We sell home cleaning products online and want a round robot vacuum cleaner for homes with hard floors and thin rugs. It will ship with a charging dock, mains adapter and remote control that we already buy, so it must work with those.

1. Volume: 50,000 a year.
2. The rigid body fits inside a 360 mm circle and passes under furniture with 105 mm of room. Soft sweeping parts may reach further.
3. Mass under 3 kg, without dirt.
4. Travels at 0.25 m/s or more, turns on the spot, and crosses rug edges and flat sills of 5 mm.
5. Cleans a path at least 300 mm wide and reaches the skirting board on either side.
6. Holds 0.3 L of dirt, 0.15 kg. The owner empties it and clears hair from the floor intake without tools.
7. Runs 90 minutes on a charge, on a 14.8 V rechargeable battery, with a rated power of 24 W. The owner can change the battery with a screwdriver.
8. Charges from the 19 V, 1 A adapter (barrel plug 5.5 x 2.1 mm) and from the dock. The dock's two sprung contacts are 64 mm apart and 48 mm behind the robot's nose, and reach surfaces 8 to 12 mm above the floor.
9. Receives the 38 kHz infrared signals of the dock and remote from every side.
10. Notices a head-on touch of 5 N, and stops before a stair that it meets at full speed going forwards.
11. Stops its drives when lifted, and has a hard off switch that can be reached without turning it over.
12. Indoor use, with dust and long hair. The walls that enclose the battery meet UL 94 V-0.

**Design reasoning**

**What the floor asks of it**

I allow 2.6 kg for the robot, so with 0.15 kg of dirt it weighs 27 N. Three cases set the drive: steady travel, a 5 mm sill, and hard acceleration, which tries to lift the nose. A bump at 0.28 m/s carries ½ × 2.75 × 0.28² = 0.11 J.

**Two wheels on a diameter, and the battery in front**

Turning on the spot inside its own circle puts both drive wheels on a diameter, with a caster in front. The body is 320 mm across and the track is 230 mm.

The battery could lie over the axle, which would free the front for electronics. But 0.2 kg moved back by 78 mm shifts the centre of mass by 6 mm. With a full bin I estimate that centre at 9 mm ahead of the axle, which holds the nose down with 27 N × 9 mm = 0.24 N m. The wheels push back with 0.19 N m at their rating. With 3 mm left, the nose would rise at rated torque. So the pack lies across, close behind the caster.

**Path width: a roller and two side brushes**

The bristle roller is 128 mm wide. One side brush would give a path of 64 + 166 = 230 mm and serve only one wall. Two brushes, 177 mm apart with 78 mm of reach, sweep 333 mm and pass the body by 6.5 mm at each side.

The roller is fixed in height. Its axis is at 19 mm and its radius is 20.5 mm, so the floor bends the bristles by 1.5 mm. A floating head would follow deep rugs better, but needs a moving air seal. For hard floors and thin rugs I accept the fixed one.

**A drawer that takes its fan along**

A bin lifted out upwards would drag its inlet seal across the mouth. A rear drawer closes on the seal face to face and squeezes 4 mm of soft foam to 2.8 mm.

With the fan in the chassis, a second air seal would be needed between bin and fan. With the fan in the bin, two spring contacts are enough. The price is a heavier bin in the hand. Dirt lies in front of and beside the filter: about 6,600 mm² × 55 mm = 0.36 L.

The release button is a lever. Its hook overlaps a rib of the cover by 1.6 mm and drops 2.2 mm when pressed.

**Wheel drives that are their own suspension**

Each gear case is also the swinging arm. It pivots on the motor's axis, so the motor's leads hardly move. The arm is 57.4 mm long and drops 22.5°, or 22 mm.

- **Ratio:** four stages (28, 30, 40 and 36 teeth, each on 12) give 58:1.
- **Speed:** 4,840 rpm / 58.3 = 83 rpm, which is 0.28 m/s on 65 mm wheels.
- **Torque:** 2.5 mN m × 58.3 × 0.9⁴ = 0.096 N m a wheel, or 5.9 N of thrust from both. The motor's current limit allows about 0.4 N m.
- **Teeth:** at 0.4 N m the last mesh carries 28 N. With a form factor of 0.25, 28 / (4.8 × 0.8 × 0.25) = 29 MPa. Acetal yields at about 60 MPa and moist nylon at about 40, so both bear short peaks; wear is to be tested.

The plastic gears alternate between acetal and nylon, so no plastic gear runs on its own kind. The wheel shaft runs in a sintered bronze bush next to the wheel.

A spring of about 18 N on a 22 mm horn gives 18 × 22 / 57.4 = 7 N at the wheel. Rated drive thrust raises this to an estimated 9 N, against about 9.8 N on the lighter wheel. With so little between two estimates, the wheels' loads must be weighed, and the spring weakened if the arm leaves its stop. At peak torque, 7 N + 0.4 N m / 57.4 mm = 14 N can swing it down.

**Sill climbing**

With an empty bin I estimate the centre of mass at 13 mm ahead of the axle, so the trailing caster carries 25.5 × 13 / 112.5 = 2.9 N. Its 10 mm radius needs 2.9 × tan 60° = 5 N to climb 5 mm, which the rated thrust gives. A drive wheel needs 11.3 N × 32.5 mm × 0.53 = 0.2 N m, within its peak. Two such torques make 0.4 N m, against 0.33 N m that hold the nose down (0.24 with a full bin), so they can lift it until the tail touches. Speed helps, since 0.28 m/s is worth 4 mm of height.

**Brush and fan drives**

The side brushes turn at 4,650 / 31 = 150 rpm with 0.03 N m. The roller turns at 8,000 / 8 = 1,000 rpm with 0.05 N m, and 0.3 N m at its peak. The fan's 48 mm impeller sits straight on an 11,500 rpm brushless motor.

**Touch, stairs and signals**

The bumper slides 4 mm and rocks on a pin. Two springs hold it forward with 3.2 N. Two switches are pressed at rest and open after 0.5 mm, at about 3.4 N, so a blow never lands on them. The springs absorb only 17 mJ of the 0.11 J; the cover stops the rest.

Four cliff sensors look down. The front pair sees an edge 19 mm before the caster reaches it, which leaves 68 ms at full speed. Five proximity sensors look out through the bumper's window.

For all-round reception I could spread receivers round the shell, each with its own leads and window. One receiver under a clear turret with a cone does the same and adds 7 mm of height, which item 2 allows.

**Materials and processes at 50,000 a year**

This volume pays for moulds, so most shaped parts are injection moulded.

- **Shells:** ABS, 2 to 3.5 mm thick, with 0.6 to 1° of draft. Chassis and battery door are V-0 grade. Side slides form the upright edges that show.
- **Wheel housings and fan housing:** glass-filled nylon.
- **Windows and lenses:** polycarbonate.
- **Gear cases:** acetal.
- **Metal parts:** brass motor pinions are hobbed, the roller's pinion is sintered, studs and caster pins are cold headed, and contact leaves and charging pads are stamped.
- **Foam and sheet rubber:** die cut. The roller's core is sawn nylon tube.

Bought parts are the motors, encoder magnets, battery, bushes, switches, socket and nut, filter, bristles, gear pins and screws.

**Power and leads**

Four 18650 cells give 14.8 V × 3 Ah = 44.4 Wh. The 6 A side switch and a slow 5 A fuse cut the drives' supply. The charger sits ahead of the switch, so a switched-off robot still charges.

Most of the keyed plugs stand near the edges of one main board; the battery's hangs below it. Leads to the arms have slack, and those to the cover are 100 mm longer than their route, so it can be lifted and unplugged.

**Assembly and service**

Pads, cliff sensors, contacts and caster go into the chassis first, then wheel modules, brush drives, roller drive, roller and guard. Side panel, bay roof and main board follow, then the bin. The cover, with bumper and sensors already fitted, closes with six screws from below. The battery goes in last, behind a door with two screws. The roller's guard opens with two finger latches.

**Check against the brief**

1. Volume: met for the mouldings, since one cavity at about a minute a shot makes 50,000 in 830 hours. Assembly isn't timed. Not costed.
2. Size: met, 320 mm across and 91 mm high.
3. Mass: met at the 2.6 kg budget; the parts add up to about 2.3 kg before wiring.
4. Speed: met, 0.28 m/s. Turning on the spot: met. Sills: to be tested, because the nose may lift; if it then stalls, weight must move forward. Apart from wheels, caster, brushes, roller and rubber scraper, the lowest parts are the guard's latches, at 6.5 mm.
5. Path: met, 333 mm, with 6.5 mm of reach past each side.
6. Dirt: met, 0.36 L, and bin and guard open by hand.
7. Run time: met. With every drive at its rating, 14.8 V × 3 Ah / 24 W = 1.85 h, or 111 minutes, with some reserve for worn cells; cells of 2 Ah would last only 74 minutes. An expected mean of 1.1 A (16 W) gives 2.7 hours. The price is a longer charge: at 0.8 A at least 3.75 hours, against 2.5 for 2 Ah. Rated power: not shown. The sum has no margin and leaves out losses in bridges and converter, so the draw is to be measured, and the roller slowed if it is over. Wheels, side brushes, roller, fan and electronics take 4 + 2.4 + 9.6 + 7 + 1 = 24 W. A 10 W fan would make that 27 W; the slower one costs suction. Battery change: met.
8. Charging: met. The pads are centred 64 mm apart, 48 mm behind the nose and 9.6 mm up.
9. Reception: to be tested all round.
10. Touch: 3.4 N from the springs; friction is to be tested. Stairs: at rated thrust it needs 2.75 × 0.28² / (2 × 5.9) = 18 mm to stop, which leaves 1 mm to react. So it must brake harder, to be tested against the 19 mm.
11. Lifting and off switch: met. The drop switches act after 18 mm, well past a 5 mm sill; peak torque may trip them, so a weaker spring or a delay is to be worked out and tested.
12. V-0: chassis and door use the grade, which must be rated at the door's thinnest 1.5 mm; the lead opening in the battery bay's roof is to be judged in the test, and covered if it fails. Hair: guards are fitted, to be tested. Dust: gear cases are closed; what the floor's open grilles let in is to be tested.

Suction is the weak point. At a tip speed of 29 m/s even an ideal fan gives 1.2 × 29² = 1.0 kPa, where 10 W would give 1.3 kPa, so the roller does most of the lifting.

design.py (build123d, millimetres) builds the pieces and their assembly, and ends with product, the parts list, where each made piece names the folder of its shop programs. Its other words: bodies: what moves as one, the first standing still; joins: how the copies of a body hold; joints: a tree, each at 0 in the pose drawn; stops: copies that meet at the end of a range; couples: gears, screws, belts and cables; followers: pushed along until they touch; rolls: how it runs on the floor; springs: their two ends; cables: drawn only; order: each copy with the way it comes from, and how far; show: about six seconds of the product at work; along: threaded on before the wire is fixed; bends: pressed aside as the other moves; limbs: a latch, tab or flap that bends as part of its piece; yearly: how many are made in a year; spec: the ratings, loads, sizes and flows of such a product; drives: what moves each axis; tools: tool points with their payload. Part 1 of 4:

FILE: design.py
"""Round robot vacuum cleaner. x is to the right, y forward to the bumper, z up from the floor."""
import functools
import math

from build123d import *


DRAFT, TALL_DRAFT = 1, 0.6  # degrees; the second on tall ribs and towers
SHUT_OFF = 3  # degrees, on hidden edges where the halves of a mould shut on each other
SKIN, WALL, THIN_WALL = 3, 2.5, 2
CORNER_R, ROOT_R = 1.25, 0.8  # inside corners of mouldings: between walls, and at the roots of ribs and thin walls
GATE_SINK = 0.7  # room for what is left of a gate
DIE_R = 1  # corners of rubber and foam that is cut from sheet
FAR = 170  # beyond the outline
SIDES = (1, -1)  # right, left

# Top cover
SHELL_R, SEAM, TOP = 158, 22, 82
TOP_R, BEVEL_Z, BEVEL_BLEND = 145, 74.4, 5
NOSE_R, NOSE_TOP, NOSE_TOP_R = 148, 79, 138  # the lower part that the bumper rides on
NOSE_OPEN_Y, NOSE_OPEN_Z = 27, 66  # its wall is cut away for the sensors
DECK_R, DECK_FILLET, END_SLOPE = 117.3, 17, 15
TAIL_R, TAIL_Y = 168, 14  # the flatter arc of the rear
RING_D, RING_DEPTH = (110, 150), 0.5
START_D, START_RECESS_D, START_TRAVEL, START_FLANGE = 30, 34, 0.25, TOP - SKIN - 2.3
CROSS_RIBS, LONG_RIBS = [(-22, 110), (22, 110), (50, 104), (68, 92)], [(36, 68), (71, 68), (109, 22)]  # place and reach
RADIAL_RIBS = (-35, -20, -5, 185, 200, 215)  # degrees
BAY_OPEN_X, BAY_OPEN_Z = 113, 74
LATCH_Y, LATCH_D, LATCH_RIM = -130.5, 27, (1.4, 0.4)
TONGUE_R, TONGUE_FLARE, TONGUE_TOP, DISH_WIDE = 19.3, 7, 81, 10
PANEL_ANGLE, PANEL_W, PANEL_H, PANEL_R, PANEL_WAIST = -26.4, 29, 38, 150, 2.8

# Bumper and turret
BUMPER_R, BUMPER_TOP, BUMPER_TOP_R, BUMPER_BEVEL_Y, BUMPER_SLOPE = 160, 84, 150.3, 3, 37
BUMPER_WALL, BUMPER_BLEND, BUMPER_GAP, BUMPER_TRAVEL = 3.5, 2.5, 8, 4
WINDOW_Z, WINDOW_H, WINDOW_ANGLE, WINDOW_T = 53, 22, 18.6, 1.8
TURRET_Y, TURRET_D, POD_R, POD_Z, HEIGHT = 148.5, 18, 12, 77.5, 91
LENS_FOOT_D, LENS_FOOT_Z, LENS_TOP = 16.4, 80, 89
WIRE_GRIP_Z = 76.5

# Bumper guides, springs and switches
GUIDE_R, GUIDE_ANGLES, GUIDE_D, PIVOT_Y = 132, (22, 56, 124, 158), 5, 133.5
ROCK, ROCK_AT = 1.15, 2.5  # degrees that a hit from the side turns it, and how far its pin has then gone back
STRIP_TOP, STRIP_T, STRIP_R, STRIP_BAR_Y, GUIDE_SPIGOT = NOSE_TOP - SKIN - 0.3, 2.5, (125, 135.2), (108, 116), (4, 0.8)
STRIP_PLAY = 0.45  # each way, at all of the strip's screws but one
BUMP_SPRING_X, BUMP_SPRING_Y, BUMP_SPRING_Z = 40, 90, STRIP_TOP - 3.1
BUMP_SWITCH_X, BUMP_SWITCH_Y, BUMP_SWITCH_Z, BUMP_PRESSED, STRIKER_X = 72, 88, 71.2, 10, (57, 65, 71)
EYE_R, EYE_ANGLES, EYE_Z, EYE_PITCH = 140.5, (28, 58, 90, 122, 152), 56, 16
OPTIC_X, OPTIC_D, HOOD_Y, HOOD_T = 2.6, 4, (-5.6, 8), 1.2

# Chassis
UNDER, FLOOR, RIB = 10, 13.5, 3
FRONT_WALL_TOP, SILL_Z, INNER_WALL_TOP, BAY_TOP = 65, 50, 71, 56
FLOOR_RIBS = [(24, 88, 41, 43.6, 31.5), (37, 88, 70.6, 73, 31.5), (-1, 30, 21, 23.6, 37), (28, 30.6, 0, 42, 35), (82, 131, -57, -54.4, 26),
              (106.7, 109.3, -74, -37, 31.5), (106.7, 109.3, -100, -82, 55), (127, 151, -26, -23.4, 31.5), (15, 17.6, 99, 111, 31.5),
              (8, 10.6, 133, 146, 31.5), (54.7, 57.3, 127.5, 134.5, SILL_Z)]  # x, y and top, on each side
ROOF_Z, ROOF_T, ROOF_Y, ROOF_SCREWS, ROOF_BAYS = 74, 2.2, (-99, -35), [(89, -73), (45, -28)], 6
TOWERS, TOWER_TOP, TOWER_D = [(108, -78), (136, 14), (56, 123)], 66, 10.4
BOARD_X, BOARD_Y, BOARD_Z, BOARD_T = 62, (28, 94), 57, 1.6
BOARD_HOLES = [(54, 35), (50, 79)]
BUTTON_BOARD_Z, BUTTON_BOARD_PITCH = 70, 46
BATTERY_SIZE, BATTERY_Y, BATTERY_PAD = (70, 37, 37), 78, (7, 18, 1.5)  # it lies across, close behind the caster, and keeps the nose down
POCKET_X, POCKET_Y, BATTERY_WINDOW = 22, 36, (-9, 9, 44, 57)  # room behind it for two fingers on its plug
BUZZER_AT, GRILLE_W, GRILLES = (-37, 48.5), 3, [((30.5, 35.5, 40.5, 45.5), 45, 53.5), ((56, 61, 66, 71, 76), 47, 67)]
DOOR_X, DOOR_SCREW = 45.5, (41, 72)
CLIFF_R, CLIFF_ANGLES, CLIFF_Z, CLIFF_SIZE, CLIFF_SCREW_X, CLIFF_OPTIC_Y = 136, (27, 76.5, 103.5, 153), 22, (14, 10), 10.5, -0.8
PAD_X, PAD_Y, PAD_SIZE, PAD_T, PAD_TAB, PAD_FOLD = 32, 112, (15, 18), 0.4, 4, 3
LEAF_X, LEAF_Y, LEAF_Z, LEAF_T, LEAF_W, LEAF_FOOT, LEAF_LEG, LEAF_ANGLE, LEAF_BEND = (-89, -100), -85, 20, 0.4, 7, (4.5, 7.8), 22, 75, 0.8
LEAF_FREE = 7  # degrees that a leaf leans further toward the bin than it sits: 2.8 of preload at its tip, about 2 N
STUD_Z, STUD_D, STUD_HOLE, STUD_L, STUD_HEAD = 42, 3, 2.98, 6, (5.6, 1.8)

# Thread-forming screws: pilot, clearance and boss
PILOT, CLEAR, BOSS = 2.3, 3.3, 6.4
SMALL_PILOT, SMALL_CLEAR, SMALL_BOSS = 1.7, 2.5, 5
SWITCH_PILOT = 1.4

# Gear trains: module, pinion teeth and wheel teeth of each stage
WHEEL_TRAIN = [(0.5, 12, 28), (0.6, 12, 30), (0.6, 12, 40), (0.8, 12, 36)]
BRUSH_TRAIN = [(0.5, 12, 64), (0.4, 11, 64)]
ROLLER_TRAIN = [(0.8, 12, 48), (0.8, 12, 24)]
SHIFT, BACKLASH = 0.3, 0.14  # in modules
GEAR_WEB, GEAR_GATE_R = 1.8, 3.7  # the gate lies on the web, outside the pad that the hub runs on
PIN_D, PIN_L, PIN_Z, PIN_SEAT, GEAR_BORE, PINION_L = 2, 14, 1, 1.98, 2.15, 5
KNURL = 0.02  # what knurling adds to the end of a motor's shaft
CASE_WALL, CASE_LIP = 2.2, 1.5
SQUARE, JOURNAL_D, AXLE_D, END_PLAY = 5.5, 8, 7.6, 0.15
AXLE_BORE, BRUSH_BORE, DRIVE_BORE, JOURNAL_PLAY = 7.1, 8.12, 9.72, 0.2  # plain bearings of the nylon output gears, which swell in room air


def centres(train):
    """Distance of each shaft from the motor."""
    return [sum(m * (a + b) / 2 for m, a, b in train[:k]) for k in range(len(train) + 1)]


def tag_x(motor):
    """Distance of a motor's solder tags from its shaft."""
    return round(motor[0] / 3, 1)


# Wheel modules: z runs outward from the motor's face, x from the pivot to the axle
WHEEL_D, WHEEL_W, TRACK, RIM_D, TREAD, LUGS = 65, 16, 230, 52, 2, 24
AXLE_Z, ARM, ARM_X, DROP = WHEEL_D / 2, centres(WHEEL_TRAIN)[-1], 90, 22.5
ARM_ROOM, ARM_DEPTH = [(0, 12.3), (ARM, 16)], 13
ARM_LAYERS = (3, 6.5), (7.2, 12)
ARM_SCREWS = [(u, s * v) for u, v in ((17, 12.2), (45.5, 14.2)) for s in SIDES]
HORN, HORN_R, HORN_Z = 22, 3.5, (3.5, 7.5)
EAR, EAR_R = 23.5, 2  # on the lid, for the drop switch
COLLAR_D, TRUNNION_D, BUSH_Z, BUSH_L, FLAT_Z, FLATS, AXLE_CORE_Z = 28.4, 8, ARM_DEPTH, 6, (22.2, 28), 6, 18
WELL = [(89.7, -35), (125.5, -35), (125.5, 40), (107.6, 40), (107.6, 73), (89.7, 73)]
HOUSING_SCREWS = [(96, -43.5), (134, -12), (116.5, 48.5)]
HOUSING_ROOF = AXLE_Z + ARM_ROOM[1][1] + CASE_WALL
HOUSING_TOP = HOUSING_ROOF + WALL
SPRING_X, ANCHOR_Y, ANCHOR_Z = ARM_X + sum(HORN_Z) / 2, -28, 64
DROP_SWITCH_X, DROP_SWITCH_Y, DROP_BOSS_Z = 119, 40.7, HOUSING_ROOF - 5.5  # it switches after 18 of the wheel's 22 of drop

# Side brushes: z runs down from the motor's face
BRUSH_X, BRUSH_Y, BRUSH_Z, BRUSH_R, BRUSH_SLANT, BRUSH_POSE = 88.5, 92.4, 30.2, 78, 14, 6  # the tips sweep 6.5 past the robot's side
BRUSH_SPAN = centres(BRUSH_TRAIN)[-1]
BRUSH_ROOM, BRUSH_DEPTH = [(0, 11.5), (centres(BRUSH_TRAIN)[1], 17), (BRUSH_SPAN, 13.6)], 11.2
BRUSH_LAYERS = (4.2, 6.7), (7.2, 10.7)
BRUSH_EARS = [(10, 21.5), (10, -21.5), (BRUSH_SPAN + 19, 0)]
BRUSH_HUB_Z, BRUSH_SOCKET, BRUSH_HUB_R, BRUSH_ARM, TUFT_D, TUFT_ROOT = 17.5, 3.7, 7.6, 20, 2.4, 10
BRUSH_DROOP = 15  # degrees that arms and tufts point down; the floor bends the tips up by 12

# Roller, its drive and guard
ROLLER_Y, ROLLER_Z, ROLLER_D, ROLLER_L, CORE_D, CORE_WALL = -12, 19, 41, 132, 16, 3  # the floor bends its bristles by 1.5
CORE_L = ROLLER_L - 1  # as sawn; the nylon swells by up to 1 in room air
TUNNEL_X, TUNNEL_Y, TUNNEL_TOP = (-74, 68), (-34.6, 9), 40.2
MOUTH_X, MOUTH_Z = 55, (25, 38)
DRIVE_X, DRIVE_ANGLE, DRIVE_DEPTH, DRIVE_SPAN = 70.8, 55, 12.4, centres(ROLLER_TRAIN)[-1]
DRIVE_ROOM = [(0, 11.5), (24, 20.6), (DRIVE_SPAN, 11)]
DRIVE_LAYERS, DRIVE_HUB_Z = ((8.5, 11.5), (4, 8)), 6.3
DRIVE_EARS = [(8, 20.6), (8, -20.6)]
DRIVE_FEET, DRIVE_FOOT_X = [(-15, 49.5), (30, 32.5)], 65.5
CAP_SIZE, CAP_X, HAIR_GUARD_R = 12, (-77.5, -67.8), 13
HOOK_X, HOOK_W, GUARD_Z, GUARD_BITE = 63.5, 7, 7.5, 0.8
CLIP_X, CLIP_W, CLIP_Y, CLIP_LEDGE, CLIP_TOP = (-68, 46), 20, (12, 18.9), 16.5, 30  # the guard's two finger latches
SCRAPER_Y, SCRAPER_T, SCRAPER_X = -32.6, 1.5, 58

# Caster
CASTER_Y, CASTER_D, CASTER_W, CASTER_PLAY, CASTER_AXLE_D, TRAIL = 120, 20, 12.4, 0.5, 3, 7.5
CASTER_WELL_R, CASTER_ROOF, STEM_D, STEM_Z, STEM_L, STEM_HEAD = 18.5, 31, 4, 22.8, 26, (7, 1.6)
COLLET_Z, COLLET_SLIT, STEM_GROOVE, GROOVE_Z = (39, 47), 1.2, 3.2, (44.4, 46.3)  # the stem snaps into a slit collet of the chassis, and pulls out by hand
COLLET_FINGERS = 3
CASTER_AXLE_L, CASTER_AXLE_HEAD = 18.8, (5, 1)
THRUST_D, THRUST_H = 6, 0.5  # the narrow land on the fork that carries the nose, so that it swivels lightly

# Bin and fan
BIN_Z, BIN_TOP, BIN_WALL = FLOOR + 0.2, 70.7, WALL
BIN_FRONT, BIN_SHOULDER, BIN_X, BIN_WING_X = -40, -101.5, 80, 111.8
BIN_FLOOR, BIN_GATE_Y = BIN_Z + BIN_WALL, -86
BIN_TOWERS, BIN_TOWER_TOP = [(62, -122)], 62
FILTER_X, FILTER_Y, FILTER_TOP, PARTITION_Y, DIRT_BACK, SUMP_R = 35, (-71, -62), BIN_TOP - 1.4, -76, -112, 22
PREFILTER_T, PREFILTER_SLOT, SEAL_T, GASKET_T, GASKET_W, GASKET_GAP = 4, 3, 2, 4, 4, 2.8  # foams before they are squeezed
FILTER_TAB = (16, 9, 1.5)
HINGE_Y, PEG_D, LID_T, LID_OPEN, LID_TAB = -74, 3, 2.4, 110, (11, 8, 14)
FAN_Y, FAN_DECK, FAN_ROOF, IMPELLER_R, BLADES = -112, 26, 40.5, 24, 7
IMPELLER_PRESS = 0.06  # on the shaft's knurl; it still grips when the nylon has swollen and is warm
FAN_SCREWS = [(-31.8, 0), (36.3, -5)]
LATCH_PIVOT_Y, LATCH_PIVOT_Z, LATCH_PEG_D, LATCH_PEG_X, LATCH_SWING = -81.5, 68.5, 4, (26, 29.6), 4.7  # the button sinks 4, its hook 2.2
HOOK_R, HOOK_FRONT, HOOK_TOP, CATCH_Z, LATCH_SEAT_Z = 27.7, -101, 77.6, 76, 62
VENT_PITCH, VENT_W, VENTS, VENT_Z = 7, 3.2, 11, (30, 52)

# Can motors: diameter, length, boss, shaft, shaft length, screw pitch, thread, boss height and tag length
WHEEL_MOTOR = (24.4, 30.8, 6.4, 2, 9, 17, 3, 1.5, 2.5)
BRUSH_MOTOR = (32, 19.5, 6.4, 2, 9, 17, 2, 1.5, 2.5)
ROLLER_MOTOR = (27.7, 37.8, 10, 2.3, 12, 16, 2.5, 2, 5)
FAN_MOTOR = (27.7, 18, 8, 2.3, 11.5, 16, 2, 1.5, 2.5)
ENCODER_GAP, DISC_D, DISC_Z = 0.5, 13, (3.4, 5.9)  # the encoder's board and magnet, behind the wheel motor

# Coil springs: wire, outside diameter, active coils, free length
ARM_SPRING, BUMP_SPRING, LATCH_SPRING = (0.9, 7.5, 50, 57), (0.45, 6, 9, 24), (0.55, 6.5, 8, 24)
ARM_SPRING_TENSION = 3.5  # N, wound in; the suspension spring's free length is taken inside its hooks
HOOK_REACH = (3.9, 3.3)  # of its hooks beyond the drawn tube: into the housing's notch and the horn's eye

# Microswitch 13 x 6 with lever: it switches with its tip 6.39 above the holes and may be pressed to 5.83
SWITCH_T, SWITCH_FACE, SWITCH_PITCH, SWITCH_HOLE, LEVER_AT, LEVER_L, LEVER_LIFT, LEVER_TRAVEL = 5.8, 5, 6.5, 2, (-5.4, 5.3), 10.8, 12.5, 10.5
LONG_LEVER_L = 22  # of the drop switches; it switches at the same angle, and flexes, so that it may be pressed flat


# ---------------------------------------------------------------- features

CUT, KEEP = Mode.SUBTRACT, Mode.INTERSECT


def tan(degrees):
    return math.tan(math.radians(degrees))


def polar(r, degrees):
    return r * math.cos(math.radians(degrees)), r * math.sin(math.radians(degrees))


def paired(points):
    """The points of the right side, then those of the left."""
    return [(s * x, y) for s in SIDES for x, y in points]


def flat(points, r=0):
    """A polygon with rounded corners."""
    with BuildSketch() as plan:
        Polygon(*points, align=None)
        if r:
            fillet(plan.vertices(), r)
    return plan.sketch


def rise(sketch, z0, z1, angle=DRAFT, mode=Mode.ADD, both=False, blends=(0, 0)):
    """Extrudes a sketch from z0 to z1, narrowing by the draft angle; both: on the left side too; blends: radii of its edges at z0 and at z1."""
    with BuildPart() as feature:
        extrude(sketch.moved(Location((0, 0, z0))), z1 - z0, dir=(0, 0, 1))
        if angle:
            draft([f for f in feature.faces() if abs(f.normal_at().Z) < 0.5], Plane((0, 0, z0), z_dir=(0, 0, z1 - z0)), angle)
        for z, r in zip((z0, z1), blends):
            if r:
                fillet(feature.edges().filter_by_position(Axis.Z, z - 0.01, z + 0.01), r)
        if both:
            mirror(about=Plane.YZ)
    add(feature.part, mode=mode)


def block(x0, x1, y0, y1, z0, z1, r=0, angle=DRAFT, mode=Mode.ADD, both=False, blends=(0, 0)):
    """A drafted pad or pocket."""
    rise(flat([(x0, y0), (x1, y0), (x1, y1), (x0, y1)], r), z0, z1, angle, mode, both, blends)


def inside_corners(part):
    """The edges at which two faces meet in a sharp hollow."""
    sides = {}
    for face in part.faces():
        for edge in face.edges():
            sides.setdefault(edge, []).append((face.normal_at(edge @ 0.5), edge % 0.5))
    return ShapeList(edge for edge, ((normal, along), *other) in sides.items() if other and normal.cross(other[0][0]).dot(along) < -0.5)


def blend_walls(piece, floor, upright_r, root_r):
    """Rounds the corners in which walls and ribs meet each other, and then their roots on the floor."""
    fillet([e for e in inside_corners(piece.part) if abs((e % 0.5).Z) > 0.9], upright_r)
    fillet(inside_corners(piece.part).filter_by_position(Axis.Z, floor - 0.01, floor + 0.01), root_r)


def turned(profile, mode=Mode.ADD, at=((0, 0),)):
    """Revolves a profile of (radius, z), or (radius, z, blend), at each place."""
    with BuildPart() as feature:
        with BuildSketch(Plane.XZ) as section:
            Polygon(*[p[:2] for p in profile], align=None)
            for r, z, blend in [p for p in profile if any(p[2:])]:
                fillet(section.vertices().sort_by_distance((r, z, 0))[0], blend)
        revolve()
    with Locations(*at):
        add(feature.part, mode=mode)


def post(at, d, z0, z1, angle=DRAFT, mode=Mode.ADD, blend=0):
    """Round bosses that have diameter d at their tip z1."""
    turned([(0, z0), (d / 2 + abs(z1 - z0) * tan(angle), z0), (d / 2, z1, blend), (0, z1)], mode, at)


def bore(at, d, z0, z1, lead=0.0):
    """Holes from the mouth z0 to z1, with a lead-in."""
    mouth = [(d / 2 + lead, z0), (d / 2, z0 + math.copysign(lead, z1 - z0))] if lead else [(d / 2, z0)]
    turned([(0, z0), *mouth, (d / 2, z1), (0, z1)], CUT, at)


def pilot(at, d, z0, z1):
    """Cored holes for thread-forming screws, from the mouth z0 to z1."""
    r, way = d / 2 + 0.03, math.copysign(1, z1 - z0)
    turned([(0, z0), (r + 0.3, z0), (r, z0 + 0.3 * way), (r - abs(z1 - z0) * tan(TALL_DRAFT), z1), (0, z1)], CUT, at)


def cross_bar(x0, x1, y, z, d, mode=Mode.ADD, both=False):
    """A cylinder along x."""
    with Locations(*[(s * (x0 + x1) / 2, y, z) for s in SIDES[:1 + both]]):
        Cylinder(d / 2, abs(x1 - x0), rotation=(0, 90, 0), mode=mode)


def side_view(points, x0, x1, mode=Mode.ADD):
    """Extrudes a profile of (y, z) from x0 to x1."""
    with BuildPart() as feature:
        with BuildSketch(Plane.YZ.offset(x0)):
            Polygon(*points, align=None)
        extrude(amount=x1 - x0, dir=(1, 0, 0))
    add(feature.part, mode=mode)


def clipped(points, x, width, parting, way=1, angle=TALL_DRAFT, mode=Mode.ADD):
    """A catch with a profile of (y, z), drafted at its sides from the parting, upward or (way -1) downward."""
    with BuildPart() as feature:
        side_view(points, x - width, x + width)
        with BuildPart(mode=KEEP):
            block(x - width / 2, x + width / 2, -FAR, FAR, parting, parting + 30 * way, angle=angle)
            block(x - width / 2, x + width / 2, -FAR, FAR, parting, parting - 5 * way, angle=0)
    add(feature.part, mode=mode)


def screw_wells(at, z0, top):
    """Cores hollow towers from below for a screw, and sinks a socket in each for the boss above."""
    r, seat = CLEAR, top - WALL
    turned([(0, z0), (r + (seat - z0) * tan(TALL_DRAFT), z0), (r, seat), (CLEAR / 2, seat), (CLEAR / 2, top), (BOSS / 2 + 0.15, top),
            (BOSS / 2 + 0.4, top + 1.5), (0, top + 1.5)], CUT, at)


HERE = [(0, 0)]
GUIDES = [polar(GUIDE_R, a) for a in GUIDE_ANGLES]
INNER_GUIDES, OUTER_GUIDES = GUIDES[1:3], GUIDES[::3]
EYES = [Location((*polar(EYE_R, a), 0), (0, 0, a - 90)) for a in EYE_ANGLES]
CLIFFS = [Location((*polar(CLIFF_R, a), 0), (0, 0, a + turn)) for a, turn in zip(CLIFF_ANGLES, (-90, -90, 90, 90))]
PANEL = Plane((*polar(PANEL_R, PANEL_ANGLE), SEAM + PANEL_H / 2), x_dir=(*polar(1, PANEL_ANGLE + 90), 0), z_dir=(*polar(1, PANEL_ANGLE), 0)).location
BUMP_SCREWS, BUMP_PEGS = (paired([(BUMP_SWITCH_X + k * SWITCH_PITCH / 2, BUMP_SWITCH_Y)]) for k in SIDES)
DROP_PEG, DROP_SCREW = ([(DROP_SWITCH_X + k * SWITCH_PITCH / 2, DROP_SWITCH_Y)] for k in SIDES)
BRUSH_EAR_Z = BRUSH_Z - BRUSH_DEPTH + CASE_LIP


def spots(places, x, y=0):
    """The point (x, y) of each place, in plan."""
    return [tuple((p * Location((x, y, 0))).position)[:2] for p in places]


BRUSH_SCREWS = [p for u, v in BRUSH_EARS for p in spots([Location((BRUSH_X, BRUSH_Y, 0), (0, 0, -BRUSH_SLANT))], u - BRUSH_SPAN, v)]


def hook_face(z):
    """y of the face of the bin's hook; it is an arc about the button's pivot, so that the load neither opens nor jams it."""
    return LATCH_PIVOT_Y - math.sqrt(HOOK_R ** 2 - (z - LATCH_PIVOT_Z) ** 2)


# ---------------------------------------------------------------- top cover


def deck(inset):
    """Plan of the cover's raised part: the rear half and a disc that reaches into the bumper."""
    end = [(x, (SHELL_R - x) * tan(END_SLOPE) - inset) for x in (FAR, 60)]
    with BuildSketch() as plan:
        Polygon((-FAR, -FAR), (FAR, -FAR), *end, *[(-x, y) for x, y in end[::-1]], align=None)
        Circle(DECK_R - inset)
        fillet([v for v in plan.vertices() if 90 < abs(v.X) < 140 and v.Y > 1], DECK_FILLET + inset)
    return plan.sketch


def drum(r, top, top_r, inset, z0):
    """Profile of a shell with a bevelled top edge."""
    knee, blend = BEVEL_Z - 0.55 * inset, BEVEL_BLEND - inset
    return [(0, z0), (r - inset + (SEAM - z0) * tan(DRAFT), z0), (r - inset - (knee - SEAM) * tan(DRAFT), knee, blend),
            (top_r - 0.3 * inset, top - inset, blend), (0, top - inset)]


def cover_body(inset, z0=SEAM, blend=0):
    with BuildPart() as body:
        turned(drum(SHELL_R, TOP, TOP_R, inset, z0))
        rise(deck(inset), TOP + 1, z0 - 1, -TALL_DRAFT, KEEP)
        if blend:
            fillet(body.edges().group_by(Axis.Z)[-1].sort_by(Axis.Y)[-1], blend)  # it runs on down both ends
        turned(drum(NOSE_R, NOSE_TOP, NOSE_TOP_R, inset, z0))
    return body.part


def tongue(grow, flared=True):
    """Plan of the bin's tongue."""
    r, foot = TONGUE_R + grow, -152.6 + grow
    x, y = polar(r, TONGUE_FLARE)
    end = foot if flared else -FAR
    wide = x + (LATCH_Y + y - end) * tan(TONGUE_FLARE)
    with BuildSketch() as plan:
        with BuildLine():
            ThreePointArc((x, LATCH_Y + y), (0, LATCH_Y + r), (-x, LATCH_Y + y))
            base = [(-40, foot), (-40, -FAR), (40, -FAR), (40, foot)] if flared else []
            Polyline((-x, LATCH_Y + y), (-wide, end), *base, (wide, end), (x, LATCH_Y + y))
        make_face()
        if flared:
            fillet([v for v in plan.vertices() if abs(v.Y - foot) < 0.01 and abs(v.X) < 30], 8 - grow)
    return plan.sketch


def make_top_cover():
    ceiling, low_ceiling = TOP - SKIN, NOSE_TOP - SKIN
    with BuildPart() as cover:
        add(cover_body(0))
        add(cover_body(SKIN, SEAM - 1, SKIN / 2), mode=CUT)
        block(-FAR, FAR, NOSE_OPEN_Y, FAR, SEAM - 1, NOSE_OPEN_Z, angle=SHUT_OFF, mode=CUT)
        # Opening for the bin, flattened tail, and the dished notch for its tongue
        block(-BAY_OPEN_X - 0.5, BAY_OPEN_X + 0.5, -FAR, -90, SEAM - 1, BAY_OPEN_Z, angle=TALL_DRAFT, mode=CUT)
        turned([(TAIL_R, BAY_OPEN_Z - 0.5), (TAIL_R + 9, BAY_OPEN_Z - 0.5), (TAIL_R + 9, TOP), (TAIL_R - 0.15, TOP)], CUT, [(0, TAIL_Y)])
        rise(tongue(-0.6, False), TONGUE_TOP - 0.1, TOP + 0.1, -math.degrees(math.atan(DISH_WIDE)), CUT)
        rise(tongue(0.3), BAY_OPEN_Z - 3, TOP + 1, DRAFT, CUT)
        with Locations(Location((0, 0, 0), (0, 0, PANEL_ANGLE))):
            block(PANEL_R, FAR, -PANEL_W / 2 - 0.4, PANEL_W / 2 + 0.4, SEAM - 1, SEAM + PANEL_H, angle=TALL_DRAFT, mode=CUT)
        # Ring and start button
        inner, outer = (d / 2 for d in RING_D)
        turned([(inner, TOP), (inner + 0.3, TOP - RING_DEPTH), (outer - 0.3, TOP - RING_DEPTH), (outer, TOP)], CUT)
        post(HERE, START_RECESS_D + 1, ceiling + 1, ceiling - 2)
        turned([(0, TOP), (START_RECESS_D / 2, TOP), (START_D / 2 + 0.2, TOP - 1.4), (START_D / 2 + 0.2, ceiling - 2), (0, ceiling - 2)], CUT)
        button_bosses = paired([(BUTTON_BOARD_PITCH / 2, 0)])
        post(button_bosses, SMALL_BOSS, ceiling + 1, BUTTON_BOARD_Z)
        pilot(button_bosses, SMALL_PILOT, BUTTON_BOARD_Z, ceiling)
        # Ribs, bosses for the chassis screws, and the rib that the bin's hook catches
        for y, x in CROSS_RIBS:
            block(-x, x, y - 0.9, y + 0.9, ceiling + 1, ceiling - 6)
        for x, y in LONG_RIBS:
            block(x - 0.9, x + 0.9, CROSS_RIBS[0][0], y, ceiling + 1, ceiling - 6, both=True)
        with Locations(*[Location((0, 0, 0), (0, 0, a)) for a in RADIAL_RIBS]):
            block(110, TOP_R + 1, -0.9, 0.9, ceiling + 1, ceiling - 4)
        for at, roof in ((paired(TOWERS[:1]), ceiling), (paired(TOWERS[1:]), low_ceiling)):
            post(at, BOSS, roof + 1, TOWER_TOP)
            pilot(at, PILOT, TOWER_TOP, roof)
        tip, root = hook_face(CATCH_Z) - 0.1, hook_face(ceiling + 1) - 0.1
        side_view([(root, ceiling + 1), (hook_face(HOOK_TOP) - 0.1, HOOK_TOP), (tip, CATCH_Z), (tip - 1.2, CATCH_Z), (tip - 2, CATCH_Z + 0.5), (tip - 2.1, ceiling + 1)], -8, 8)
        # Bumper: a slot for its pin, and windows that let its guides swing; the inner pair stops it behind, the cases of its switches in front
        r = GUIDE_D / 2 + 0.06
        for (x, y), side, back, front in (((0, PIVOT_Y), 0.12, 0.4, 0.5), (GUIDES[0], 2.1, 1.5, 1.1), (GUIDES[1], 0.9, 0, 0.5)):
            block(x - r - side, x + r + side, y - r - BUMPER_TRAVEL - back, y + r + front, low_ceiling - 1, NOSE_TOP + 1, 2.2, 0, CUT, x > 0)
        # Its switch bosses, and the blades that take over its springs from the strip, each with a lead-in
        x, y, z = BUMP_SPRING_X, BUMP_SPRING_Y, BUMP_SPRING_Z - 4.5
        block(x - 0.95, x + 0.95, y - 2.8, y + 0.13, ceiling + 1, z, both=True)
        for s in SIDES:
            side_view([(y - 1.2, z), (y + 0.2, z + 1.8), (y + 0.2, z)], s * x - 2, s * x + 2, CUT)
        block(x - 0.95, x + 0.95, y - 1, STRIP_BAR_Y[0] - 3, ceiling + 1, STRIP_TOP + 0.2, both=True)
        post(BUMP_SCREWS, SMALL_BOSS, ceiling + 0.5, BUMP_SWITCH_Z)
        pilot(BUMP_SCREWS, SWITCH_PILOT, BUMP_SWITCH_Z, BUMP_SWITCH_Z + 7)
        post(BUMP_PEGS, 3.6, ceiling + 0.5, BUMP_SWITCH_Z)
        post(BUMP_PEGS, SWITCH_HOLE - 0.1, BUMP_SWITCH_Z, BUMP_SWITCH_Z - 3, 0)
        # Posts of the five proximity boards
        z = EYE_Z + HOOD_T
        post(spots(EYES, EYE_PITCH / 2), SMALL_BOSS - 0.6, low_ceiling - 0.5, z, TALL_DRAFT)
        pilot(spots(EYES, EYE_PITCH / 2), SMALL_PILOT, z, z + 12)
        post(spots(EYES, -EYE_PITCH / 2), 3.6, low_ceiling - 0.5, z, TALL_DRAFT)
        post(spots(EYES, -EYE_PITCH / 2), 2, z, z - 3, 0)
    return cover.part


def hood_channels(mode=Mode.ADD):
    block(OPTIC_X - OPTIC_D / 2, OPTIC_X + OPTIC_D / 2, HOOD_Y[0] + HOOD_T, HOOD_Y[1] + 2, 0, OPTIC_D + 0.4, 0.7, SHUT_OFF, mode, True,
          (0, HOOD_T / 3))


def make_proximity_hood():
    """Black; z = 0 lies on the board, whose screw and peg hold its ears."""
    w, x = OPTIC_X + OPTIC_D / 2 + 1.15, EYE_PITCH / 2
    with BuildPart() as hood:
        block(-w, w, *HOOD_Y, 0, OPTIC_D + 0.4 + HOOD_T, 0.5)
        block(-x - 3, x + 3, -3, 3, 0, HOOD_T, 2, 0)
        hood_channels(CUT)
        bore([(x, 0)], SMALL_CLEAR, HOOD_T, 0)
        bore([(-x, 0)], 2.1, HOOD_T, 0)
    return hood.part


def make_start_button():
    """It rests on the switch with 0.3 of free lift. After the click its thin crown gives, and its skirt lands on the board."""
    r, flange, crown, skirt = START_D / 2, START_FLANGE, TOP - 1.5, BUTTON_BOARD_Z + START_TRAVEL + 0.25
    with BuildPart() as button:
        turned([(0, TOP), (r - 0.5, TOP), (r - 0.05, TOP - 0.5), (r, flange), (r + 1.8, flange), (r + 1.8, flange - 1.4), (r, flange - 1.4), (r - 0.1, skirt),
                (r - 1.5, skirt), (r - 1.7, crown, 0.5), (1.3, crown, ROOT_R / 2), (1.2, BUTTON_BOARD_Z + 5), (0, BUTTON_BOARD_Z + 5)])
    return button.part


def make_side_panel():
    """z points out of the shell; the switch and the socket sit on the floor of the funnel."""
    w, h, waist, mouth = PANEL_W / 2 - 0.2, PANEL_H / 2 - 0.1, PANEL_WAIST, 7.2
    with BuildPart() as panel:
        block(-w, w, -h, h, waist, mouth, 0.6)
        block(-w, w, -h, h, waist, -THIN_WALL, angle=24)
        block(-w - 4.5, w + 4.5, -15, 15, waist, waist - THIN_WALL)  # wings behind the skirt
        block(-w + 1.5, w - 1.5, -h + 1.5, h - 1.5, mouth, 0, angle=22, mode=CUT)
        block(-6.75, 6.75, 3.75, 12.25, 1, -3, angle=0, mode=CUT)  # cut-out of a 15 x 10.5 rocker switch
        bore([(0, -7)], 8.2, 1, -3)  # M8 barrel socket 5.5 x 2.1
    return panel.part


# ---------------------------------------------------------------- bumper


def bumper_wall(inset, z0=SEAM, z1=BUMPER_TOP):
    return [(0, z0), *[(BUMPER_R - inset - (z - SEAM) * tan(DRAFT), z) for z in (z0, z1)], (0, z1)]


def bumper_body(side, top, z0=SEAM):
    """The bumper's drum, less a thickness at its side and at its top."""
    r, z = BUMPER_TOP_R - top / 3, BUMPER_TOP - top
    with BuildPart() as body:
        turned(bumper_wall(side, z0, BUMPER_TOP + 1), at=[Location((0, 0, 0), (0, 0, -90))])
        turned([(0, z + 9), (r + 20, z + 9), (r + 20, z - 20 * tan(BUMPER_SLOPE)), (r, z, BUMPER_BLEND), (0, z)], CUT,
               [Location((0, BUMPER_BEVEL_Y, 0), (0, 0, -90))])
    return body.part


def lozenge(height):
    """The window's outline, drawn out from the robot's axis."""
    half = height / 2 * FAR / BUMPER_R
    with BuildPart() as fan:
        with BuildSketch(Plane.XZ):
            Polygon((FAR / 2, -half / 2), (FAR, -half), (FAR, half), (FAR / 2, half / 2), align=None)
        revolve(revolution_arc=90 - WINDOW_ANGLE)
        with BuildSketch(Plane.XZ):
            Polygon((FAR / 2, 0), (FAR, 0), (FAR, half), (FAR / 2, half / 2), align=None)
        revolve(axis=Axis.X, revolution_arc=180)
    with BuildPart() as whole:
        with Locations(Location((0, 0, WINDOW_Z), (0, 0, WINDOW_ANGLE))):
            add(fan.part)
        mirror(about=Plane.YZ)
    return whole.part


def window_band(height, inset):
    with BuildPart() as band:
        add(lozenge(height))
        turned(bumper_wall(inset), CUT)
    return band.part


def make_bumper():
    turret, lip = [(0, TURRET_Y)], NOSE_TOP + 0.1
    with BuildPart() as room:
        add(bumper_body(BUMPER_WALL, SKIN, SEAM - 1))
        fillet(room.edges().filter_by(GeomType.BSPLINE), BUMPER_BLEND)  # where wall and bevel meet
        rise(deck(-BUMPER_GAP - THIN_WALL), lip, BUMPER_TOP, -DRAFT, CUT)  # leaves the lip that slides on the cover
    with BuildPart() as bumper:
        add(bumper_body(0, 0))
        turned([(0, 73), (POD_R - 2.5, 73), (POD_R, POD_Z), (POD_R - 0.15, BUMPER_TOP), (0, BUMPER_TOP)], at=turret)
        add(room.part, mode=CUT)
        rise(deck(-BUMPER_GAP), BUMPER_TOP + 1, SEAM - 2, -TALL_DRAFT, CUT)
        add(window_band(WINDOW_H, WINDOW_T), mode=CUT)
        add(lozenge(WINDOW_H - 6), mode=CUT)
        post(turret, LENS_FOOT_D + 0.1, BUMPER_TOP + 1, LENS_FOOT_Z - 0.2, mode=CUT)
        post([*GUIDES, (0, PIVOT_Y)], GUIDE_D, BUMPER_TOP - 1, STRIP_TOP)
        post(INNER_GUIDES, GUIDE_SPIGOT[0], STRIP_TOP, STRIP_TOP - GUIDE_SPIGOT[1], 3)
        pilot(INNER_GUIDES, SMALL_PILOT, STRIP_TOP - GUIDE_SPIGOT[1], BUMPER_TOP - 1.8)
        pilot(OUTER_GUIDES, SMALL_PILOT, STRIP_TOP, BUMPER_TOP - 1.8)
    return bumper.part


def make_bumper_window():
    with BuildPart() as window:
        add(window_band(WINDOW_H - 0.2, WINDOW_T - 0.03))
        turned(bumper_wall(0), KEEP)
    return window.part


TROUGH_Z = BUMP_SPRING_Z - BUMP_SPRING[1] / 2 - 0.1
STRIKER_Y = BUMP_SWITCH_Y - LEVER_AT[1] - polar(LEVER_L, LEVER_LIFT - BUMP_PRESSED)[1] - 0.15


def troughs(mode=Mode.ADD):
    """Each holds its spring squeezed between two end walls until the cover's blade enters by the slot; they widen backward, for the bumper to rock."""
    x, y = BUMP_SPRING_X, BUMP_SPRING_Y
    right = [(4, y - 0.6), (3.2, STRIP_BAR_Y[0])]
    rise(flat([(x + u, v) for u, v in right + [(-u, v) for u, v in right[::-1]]]), TROUGH_Z, STRIP_TOP + 1, -DRAFT, mode, True)
    block(x - 1.7, x + 1.7, y - 4, y + BUMPER_TRAVEL + 2, TROUGH_Z - STRIP_T - 0.5, STRIP_TOP + 1, angle=-SHUT_OFF, mode=mode, both=True)


def make_bumper_strip():
    """Screwed to the bumper's guides under the cover. At rest its two strikers hold the levers down, and their nibs stop on the switches' cases;
    a switch opens after 0.5 of the bumper's travel, and takes no part of the blow."""
    under, x, (bar, front), (inner, outer, end) = STRIP_TOP - STRIP_T, BUMP_SPRING_X, STRIP_BAR_Y, STRIKER_X
    face, back, low = BUMP_SWITCH_Y - SWITCH_FACE, STRIKER_Y - 3, BUMP_SWITCH_Z - SWITCH_T
    with BuildPart() as strip:
        with BuildSketch(Plane.XY.offset(under)):
            Circle(STRIP_R[1])
            Circle(STRIP_R[0], mode=CUT)
            with Locations((0, (bar + front) / 2)):
                Rectangle(136, front - bar)
            Polygon((-FAR, 42), (FAR, 42), (FAR, front), (-FAR, front), align=None, mode=KEEP)
        extrude(amount=STRIP_T)
        rise(flat([(x + 5, bar + 1), (inner, bar - 14), (inner, back), (end, back), (end, face), (outer, face), (outer, bar - 9), (outer + 9, bar)]),
             under, STRIP_TOP, 0, both=True)
        for s in SIDES:
            clipped([(back, under), (face + 0.03, under), (face, BUMP_SWITCH_Z - 0.8), (STRIKER_Y + 0.03, BUMP_SWITCH_Z - 1.15), (STRIKER_Y - 0.02, low + 1),
                     (back + 1.1, low - 2), (back + 0.15, low - 2)], s * (end - 4), 8, under, -1)
        block(-outer, outer, front - 2.4, front - 0.4, under, under - 2.5)
        block(x - 5.8, x + 5.8, BUMP_SPRING_Y - 2.6, bar + 2, STRIP_TOP, TROUGH_Z - STRIP_T, both=True)
        troughs(CUT)
        # A round seat locates it and a slot clocks it; the outer screws have room all round, and their heads sit as deep as a spigot is long
        seat, deep = GUIDE_SPIGOT[0] + 0.15, GUIDE_SPIGOT[1] + 0.05
        bore(INNER_GUIDES[:1], seat, STRIP_TOP, STRIP_TOP - deep, 0.1)
        bore(INNER_GUIDES[:1], SMALL_CLEAR, STRIP_TOP, under)
        for width, depth in ((seat, deep), (SMALL_CLEAR, STRIP_T)):
            with BuildSketch(Plane.XY.offset(STRIP_TOP)):
                with Locations(INNER_GUIDES[1]):
                    SlotCenterToCenter(2 * STRIP_PLAY, width)
            extrude(amount=-depth, mode=CUT)
        bore(OUTER_GUIDES, 2.2 + 2 * STRIP_PLAY, STRIP_TOP, under)
        block(100, FAR, 0, OUTER_GUIDES[0][1] + 4, under, under + GUIDE_SPIGOT[1], angle=45, mode=CUT, both=True)
    return strip.part


def make_turret_lens():
    r, foot, inside = TURRET_D / 2 - 0.3, LENS_FOOT_D / 2, LENS_FOOT_D / 2 - 1.3
    with BuildPart() as lens:
        turned([(0, LENS_FOOT_Z), (foot, LENS_FOOT_Z), (foot + 0.07, BUMPER_TOP), (r, BUMPER_TOP), (r + 0.09, LENS_TOP), (inside + 0.14, LENS_TOP),
                (inside, LENS_FOOT_Z + 1.3), (0, LENS_FOOT_Z + 1.3)])
        # A funnel that grips the receiver's three wires below their solder joints
        with Locations(RECEIVER_PADS):
            block(-4.2, 4.2, -2.2, 2.2, LENS_FOOT_Z, WIRE_GRIP_Z, 1, 7)
            block(-2.4, 2.4, -0.45, 0.45, WIRE_GRIP_Z, LENS_FOOT_Z + 1.3, 0.4, -7, CUT)
    return lens.part


def make_turret_cap():
    """Its cone throws infrared from all sides down on the receiver."""
    r, spigot = TURRET_D / 2, LENS_FOOT_D / 2 - 1.22
    with BuildPart() as cap:
        turned([(0, HEIGHT), (r - 0.4, HEIGHT), (r, HEIGHT - 0.4), (r, LENS_TOP), (spigot, LENS_TOP), (spigot, LENS_TOP - 0.7), (spigot - 0.3, LENS_TOP - 1),
                (spigot - 1.3, LENS_TOP - 1), (spigot - 1.5, LENS_TOP), (3, LENS_TOP), (0.3, LENS_TOP - 1.4), (0, LENS_TOP - 1.4)])
    return cap.part


# ---------------------------------------------------------------- chassis


def tub(inset, top=SEAM, blend=0):
    """The lower shell: full width behind the axle, narrower under the bumper."""
    z, front = UNDER + inset, NOSE_R - 0.2
    with BuildPart() as body:
        turned([(0, z), (147 - 0.4 * inset, z, blend), (SHELL_R - 0.1 - inset, 20 + 0.45 * inset), (SHELL_R - inset, top), (0, top)])
        block(-FAR, FAR, -FAR, -inset, top + 1, UNDER - 1, mode=KEEP)
        turned([(0, z), (142 - 0.4 * inset, z, blend), (front - 0.15 - inset, 15.5 + 0.4 * inset, blend), (front - inset, top), (0, top)])
    return body.part


def well(grow, front=None):
    """Plan of the right wheel's well."""
    ways = [(-1, -1), (1, -1), (1, 1), (1, 1), (1, 1), (-1, 1)]
    return flat([(x + i * grow, min(y + j * grow, front or FAR)) for (x, y), (i, j) in zip(WELL, ways)], 1.5)


def tunnel(grow, z0, rear):
    with BuildPart() as room:
        block(TUNNEL_X[0] - grow, TUNNEL_X[1] + grow, rear, TUNNEL_Y[1] + grow, z0, TUNNEL_TOP + grow, angle=TALL_DRAFT)
        fillet(room.edges().filter_by(Axis.X).group_by(Axis.Z)[-1].sort_by(Axis.Y)[-1], 20 + grow)
        fillet([e for e in room.edges().group_by(Axis.Z)[-1] if not grow or abs(e.center().X) > MOUTH_X], CORNER_R + grow)
    return room.part


def bay(grow, rear):
    """Plan of the bin's bay."""
    right = [(BIN_WING_X + 0.3 + grow, rear), (BIN_WING_X + 0.3 + grow, BIN_SHOULDER + grow), (BIN_X + 0.3 + grow, BIN_SHOULDER + grow),
             (BIN_X + 0.3 + grow, BIN_FRONT + GASKET_GAP + grow)]
    return flat(right + [(-x, y) for x, y in right[::-1]])


def battery_plan(grow, r, wide=None):
    """Plan of the pack's bay and, behind it, of the pocket for its plug."""
    x, y = wide or BATTERY_SIZE[0] / 2 + grow, BATTERY_SIZE[1] / 2 + grow
    right = [(POCKET_X + grow, POCKET_Y - grow), (POCKET_X + grow, BATTERY_Y - y), (x, BATTERY_Y - y), (x, BATTERY_Y + y)]
    return flat(right + [(-u, v) for u, v in right[::-1]], r)


def finger_wells(mode=Mode.ADD):
    """In front of the guard's latches."""
    for x in CLIP_X:
        block(x - CLIP_W / 2 - 0.4, x + CLIP_W / 2 + 0.4, CLIP_Y[0] - 0.3, CLIP_Y[1] + 10, UNDER - 1, FLOOR, mode=mode)


def drive_notch(mode=Mode.ADD):
    """The roller's journal passes the tunnel's right wall here."""
    block(TUNNEL_X[1] - 2, DRIVE_X + 2, ROLLER_Y - 5.4, ROLLER_Y + 5.4, UNDER - 1, ROLLER_Z + 5, angle=SHUT_OFF, mode=mode)


def gate_track(mode=Mode.ADD):
    """The bin's gate slides in this groove of the bay's floor."""
    block(-4.5, 4.5, -FAR, BIN_GATE_Y + 6, FLOOR, FLOOR - GATE_SINK + 0.1, angle=45, mode=mode)


def stem_bore(top, mode=Mode.ADD):
    """The caster's bearing, up to the collet's lip."""
    r, lip, (z0, z1) = STEM_D / 2 + 0.08, STEM_GROOVE / 2 + 0.1, GROOVE_Z
    points = [(r + 0.4, CASTER_ROOF), (r, CASTER_ROOF + 0.4), (r, z0), (lip, z0 + 0.9), (lip, z1 - 0.5), (r, z1 - 0.1), (r, COLLET_Z[1])]
    turned([(0, CASTER_ROOF), *[p for p in points if p[1] <= top], (0, top)], mode, [(0, CASTER_Y)])


def collet_slits(mode=Mode.ADD):
    with Locations((0, CASTER_Y)), PolarLocations(STEM_D / 2 + 1.4, COLLET_FINGERS, -90):
        block(-1.7, 1.7, -COLLET_SLIT / 2, COLLET_SLIT / 2, *COLLET_Z, angle=-SHUT_OFF, mode=mode)


DROP_STOP_Y = ARM + polar(HORN, DROP)[1] + HORN_R + 0.05
BATTERY_ROOF = UNDER + THIN_WALL + BATTERY_SIZE[2] + 1
CAP_ROOF = ROLLER_Z + CAP_SIZE / 2 + 0.1
HOOK_WINDOW = (HOOK_X - HOOK_W / 2 - 0.3, HOOK_X + HOOK_W / 2 + 0.3), (MOUTH_Z[0], MOUTH_Z[0] + 4)  # x and z, for the guard's rear hooks

def make_chassis():
    root, door_screws = FLOOR - 1, paired([DOOR_SCREW])
    caster, towers, tall_posts = [(0, CASTER_Y)], paired(TOWERS), [(paired(BOARD_HOLES), BOARD_Z), (paired(ROOF_SCREWS[:1]), BAY_TOP)]
    cliff_screws, leaf_screws = spots(CLIFFS, CLIFF_SCREW_X), [(x, LEAF_Y) for x in LEAF_X]
    feet = [([(DRIVE_FOOT_X, y)], z) for y, z in DRIVE_FEET]
    with BuildPart() as shell:
        add(tub(0))
        add(tub(FLOOR - UNDER, SEAM + 1, 2 * CORNER_R), mode=CUT)
        rise(bay(0, -FAR), FLOOR, INNER_WALL_TOP + 1, -TALL_DRAFT, CUT)
    with BuildPart() as front_wall:
        r = NOSE_R - 0.2
        turned([(r - 3.5, SEAM), (r, SEAM), (r - 0.45, FRONT_WALL_TOP), (r - 3.05, FRONT_WALL_TOP)])
        block(-FAR, FAR, NOSE_OPEN_Y + 1, FAR, SEAM - 1, FRONT_WALL_TOP + 1, angle=SHUT_OFF, mode=KEEP)
        with Locations(*EYES):
            block(EYE_BOARD[0] - 1.5, EYE_BOARD[1] + 1.5, 0, 12, SILL_Z, FRONT_WALL_TOP + 1, angle=-DRAFT, mode=CUT)  # the sensors look out here
    with BuildPart() as frame:
        # Bay walls and ribs, and the housings that are open below: roller tunnel, end cap pocket, battery bay, caster well; the wheel wells, towers and tall posts
        rise(bay(RIB, -FAR + 5), root, BAY_TOP, TALL_DRAFT)
        for *plan, top in FLOOR_RIBS:
            block(*plan, root, top, angle=TALL_DRAFT, both=True)
        post(HERE, 3 * FAR, root, FLOOR, 0)  # the floor that they blend into
        rise(bay(0, -FAR), FLOOR, INNER_WALL_TOP + 1, -TALL_DRAFT, CUT)
        add(tunnel(WALL, root, TUNNEL_Y[0] - 1))
        block(-WELL[0][0] + 1, TUNNEL_X[0] - 1, ROLLER_Y - 9, ROLLER_Y + 9, root, CAP_ROOF + WALL)
        rise(battery_plan(RIB + 0.65, 2), root, BATTERY_ROOF + RIB, TALL_DRAFT, blends=(0, 1.5))
        post(caster, 2 * (CASTER_WELL_R + RIB), root, CASTER_ROOF + RIB, blend=2)
        rise(well(3.2), root, AXLE_Z, TALL_DRAFT, both=True)
        block(BIN_X + 2, ROOF_SCREWS[0][0] - 3, ROOF_SCREWS[0][1] - 1.3, ROOF_SCREWS[0][1] + 1.3, root, BAY_TOP - 1, angle=TALL_DRAFT, both=True)
        post(towers, TOWER_D, root, TOWER_TOP + 1.5, TALL_DRAFT)
        for at, top in tall_posts:
            post(at, 7.6, root, top, TALL_DRAFT)
        blend_walls(frame, FLOOR, ROOT_R + 0.1, ROOT_R - 0.1)
        add(tub(1.5, INNER_WALL_TOP), mode=KEEP)
    with BuildPart() as chassis:
        # The wall inside the cover's skirt rises from the sloping shell, and the bay walls and ribs end in it
        turned([(148, root), (FAR, root), (FAR, INNER_WALL_TOP), (SHELL_R - 6.2, INNER_WALL_TOP), (SHELL_R - 6.75, 18.65, 2 * CORNER_R), (148, 15.6)])
        block(-FAR - 1, FAR + 1, -4, FAR + 1, root - 1, INNER_WALL_TOP + 1, angle=-TALL_DRAFT, mode=CUT)
        with Locations(Location((0, 0, 0), (0, 0, PANEL_ANGLE))):
            block(PANEL_R - 8, FAR + 1, -PANEL_W / 2 - 6, PANEL_W / 2 + 6, root - 1, INNER_WALL_TOP + 1, angle=-TALL_DRAFT, mode=CUT)
            for v in (-PANEL_W / 2 - 3.8, PANEL_W / 2 + 1.2):
                block(PANEL_R - 8, PANEL_R + 0.9, v, v + 2.6, root, 52, angle=TALL_DRAFT)
        rise(bay(0, -FAR), FLOOR, INNER_WALL_TOP + 1, -TALL_DRAFT, CUT)
        add(frame.part)
        turned([(0, root - 1), (146, root - 1), (SHELL_R - 3.4, 19), (SHELL_R - 4.35, INNER_WALL_TOP + 1), (0, INNER_WALL_TOP + 1)], KEEP)
        add(shell.part)
        add(front_wall.part)
        with BuildSketch(Plane.XY.offset(UNDER - 1)):
            Polygon((-105, -FAR), (105, -FAR), (105, -100), (-105, -100), align=None)
            with Locations((0, TAIL_Y)):
                Circle(TAIL_R - 9, mode=CUT)
        extrude(amount=5, mode=CUT)
        # The pad over the door's recess, the caster's collet, and bosses
        rise(battery_plan(3.8, 3, DOOR_X + 1.8), root, FLOOR + 1.4, 20)
        post(caster, 9, CASTER_ROOF, COLLET_Z[0])
        post(caster, 6.4, *COLLET_Z)
        post(paired(ROOF_SCREWS[1:]), BOSS, TUNNEL_TOP + 1, BAY_TOP)
        post(paired(HOUSING_SCREWS), BOSS, root, AXLE_Z)
        post(feet[0][0], BOSS, TUNNEL_TOP + 1, feet[0][1])
        post(feet[1][0], BOSS, root, feet[1][1])
        post(paired(BRUSH_SCREWS), SMALL_BOSS, root, BRUSH_EAR_Z - THIN_WALL)
        post(cliff_screws, SMALL_BOSS, root, CLIFF_Z - 1.6)
        post(leaf_screws, SMALL_BOSS + 1, root, LEAF_Z)
        post(door_screws, BOSS, root, 22.5)
        for x in CLIP_X:
            block(x - CLIP_W / 2 - 3, x + CLIP_W / 2 + 3, TUNNEL_Y[1] + 1, CLIP_Y[1] + 12.6, root, CLIP_LEDGE)  # ledges of the guard's latches
        block(LEAF_X[1] + LEAF_W / 2 + 0.05, LEAF_X[0] - LEAF_W / 2 - 0.05, BIN_SHOULDER + 1, LEAF_Y + 5, root, STUD_Z + 4, angle=TALL_DRAFT)  # parts and clocks the leaves
        # Rooms
        add(tunnel(0, UNDER - 1, TUNNEL_Y[0]), mode=CUT)
        block(CAP_X[0] - 9, TUNNEL_X[0] + 2, ROLLER_Y - CAP_SIZE / 2 - 0.3, ROLLER_Y + CAP_SIZE / 2 + 0.3, UNDER - 1, CAP_ROOF, angle=TALL_DRAFT, mode=CUT)
        drive_notch(CUT)
        gate_track(CUT)
        block(-MOUTH_X, MOUTH_X, TUNNEL_Y[0] - 4, TUNNEL_Y[0] + 2, *MOUTH_Z, angle=0, mode=CUT)
        block(*HOOK_WINDOW[0], TUNNEL_Y[0] - 4, TUNNEL_Y[0] + 2, *HOOK_WINDOW[1], angle=0, mode=CUT, both=True)
        block(DRIVE_X - 0.15, WELL[0][0] - 4.1, ROLLER_Y - 15, ROLLER_Y + 26, UNDER - 1, FLOOR + 0.1, angle=0, mode=CUT)
        rise(battery_plan(0.65, 1.5), UNDER - 1, BATTERY_ROOF, TALL_DRAFT, CUT, blends=(0, 1))
        rise(battery_plan(2.2, 3, DOOR_X + 0.2), UNDER, UNDER + THIN_WALL, mode=CUT)
        block(-3, 3, POCKET_Y - 2.2 - GATE_SINK, POCKET_Y, UNDER, UNDER + THIN_WALL, 0.6, mode=CUT)  # clears the door's gate
        block(*BATTERY_WINDOW, BATTERY_ROOF - 1, BATTERY_ROOF + 4, 2, 0, CUT)  # the battery's socket hangs through here
        post(caster, 2 * CASTER_WELL_R, UNDER - 1, CASTER_ROOF, mode=CUT, blend=CORNER_R)
        stem_bore(COLLET_Z[1], CUT)
        collet_slits(CUT)
        rise(well(0), FLOOR, AXLE_Z + 1, -TALL_DRAFT, CUT, True)
        rise(well(0, DROP_STOP_Y), FLOOR, UNDER - 1, 0, CUT, True)
        cross_bar(ARM_X - 6, ARM_X, ARM, AXLE_Z, COLLAR_D + 0.3, CUT, True)
        cross_bar(WELL[3][0] - 1, WELL[3][0] + 4, ARM, AXLE_Z, TRUNNION_D + 0.3, CUT, True)
        for x in LEAF_X:
            block(x - LEAF_W / 2 - 0.3, x + LEAF_W / 2 + 0.3, BIN_SHOULDER - 1, BIN_SHOULDER + 5, LEAF_Z - 1, BAY_TOP + 1, angle=-TALL_DRAFT, mode=CUT)
        # Openings in the floor: grilles for the sounder and the motors' cooling air, side brushes, cliff sensors, guard latches, pad tabs
        for row, y0, y1 in GRILLES:
            with Locations(*paired([(x, 0) for x in row])):
                block(-GRILLE_W / 2, GRILLE_W / 2, y0, y1, UNDER - 1, FLOOR + 0.1, 1, 0, CUT)
        bore(paired([(BRUSH_X, BRUSH_Y)]), 19, UNDER, FLOOR + 0.1, 0.8)
        with Locations(*CLIFFS):
            block(-CLIFF_SIZE[0] / 2 - 0.1, CLIFF_SIZE[0] / 2 + 0.1, -CLIFF_SIZE[1] / 2 - 0.1, CLIFF_SIZE[1] / 2 + 0.1, UNDER - 1, FLOOR + 1, 1.5, 0, CUT)
        finger_wells(CUT)
        for x in CLIP_X:
            block(x - CLIP_W / 2 - 0.3, x + CLIP_W / 2 + 0.3, CLIP_Y[0] - 0.2, CLIP_Y[1], FLOOR, CLIP_LEDGE, angle=0, mode=CUT)
        for y in (PAD_Y - PAD_SIZE[1] / 2, PAD_Y + PAD_SIZE[1] / 2):
            block(PAD_X - PAD_TAB / 2 - 0.1, PAD_X + PAD_TAB / 2 + 0.1, y - 1.1, y + 1.1, UNDER - 1, FLOOR + 0.1, angle=0, mode=CUT, both=True)
        # Screw holes
        screw_wells(towers, UNDER, TOWER_TOP)
        for at, top in tall_posts:
            post(at, 4, UNDER - 1, top - 10, TALL_DRAFT, CUT)
            pilot(at, PILOT, top, top - 11)
        pilot(paired(ROOF_SCREWS[1:]), PILOT, BAY_TOP, TUNNEL_TOP + WALL)
        pilot(paired(HOUSING_SCREWS), PILOT, AXLE_Z, FLOOR + 2)
        pilot(feet[0][0], PILOT, feet[0][1], TUNNEL_TOP + 1.2)
        pilot(feet[1][0], PILOT, feet[1][1], FLOOR + 2)
        pilot(paired(BRUSH_SCREWS), SMALL_PILOT, BRUSH_EAR_Z - THIN_WALL, root)
        pilot(cliff_screws, SMALL_PILOT, CLIFF_Z - 1.6, root)
        pilot(leaf_screws, SMALL_PILOT, LEAF_Z, root)
        pilot(door_screws, PILOT, UNDER + THIN_WALL, 20.7)
    return chassis.part


def roof_room(mode=Mode.ADD):
    """Room for the bin, with a niche for its lid's tab."""
    x, niche = BIN_X + 1.3, LID_TAB[0] / 2 + 1.8
    block(-x, x, -FAR, ROOF_Y[1], BAY_TOP, ROOF_Z, CORNER_R, TALL_DRAFT, mode, blends=(0, ROOT_R))
    block(-niche, niche, ROOF_Y[1] - 5, LID_CATCH_Y + LID_TAB[1] + 1.4, BAY_TOP, ROOF_Z, CORNER_R, TALL_DRAFT, mode, blends=(0, ROOT_R))
    block(-FAR, FAR, -FAR, ROOF_Y[0] + 3.3, BAY_TOP, ROOF_Z, angle=SHUT_OFF, mode=mode)  # its side walls end here


def make_bay_roof():
    """It guides the bin, and shuts the wiring off when the bin is out."""
    (back, front), x, top = ROOF_Y, BIN_X + 1.3, ROOF_Z + ROOF_T
    pitch, niche = 2 * (x - 3) / ROOF_BAYS, LID_TAB[0] / 2 + 1.8 + ROOF_T
    with BuildPart() as roof:
        block(-x - ROOF_T, x + ROOF_T, back, front + ROOF_T, BAY_TOP, top, 2, TALL_DRAFT)
        block(-niche, niche, front, LID_CATCH_Y + LID_TAB[1] + 1.4 + ROOF_T, BAY_TOP, top, 2, TALL_DRAFT)
        with BuildSketch(Plane.XY.offset(BAY_TOP)):
            for s in SIDES:
                for (u, v), (i, j) in zip(ROOF_SCREWS, ((-1, 0), (0, -1))):
                    SlotCenterPoint((s * (u + 2.5 * i), v + 2.5 * j), (s * u, v), 8)
        extrude(amount=WALL)
        block(-3.5, 3.5, front, ROOF_SCREWS[1][1] + 4, BAY_TOP, BAY_TOP + WALL)  # land for the gate
        roof_room(CUT)
        wing = [(33, back + 1), (33, -134), (x - 0.5, -112), (x - 0.5, back + 1)]
        rise(flat(wing[::-1]), ROOF_Z, top, both=True)
        bore(paired(ROOF_SCREWS), CLEAR, BAY_TOP + WALL, BAY_TOP)
        zigzag = [((k - ROOF_BAYS / 2) * pitch, (back + 4, front - 2)[k % 2]) for k in range(ROOF_BAYS + 1)]
        rise(flat([(u, v + 1.7) for u, v in zigzag] + [(u, v - 1.7) for u, v in zigzag[::-1]]), top, TOP - SKIN - 0.2, 0)
    return roof.part
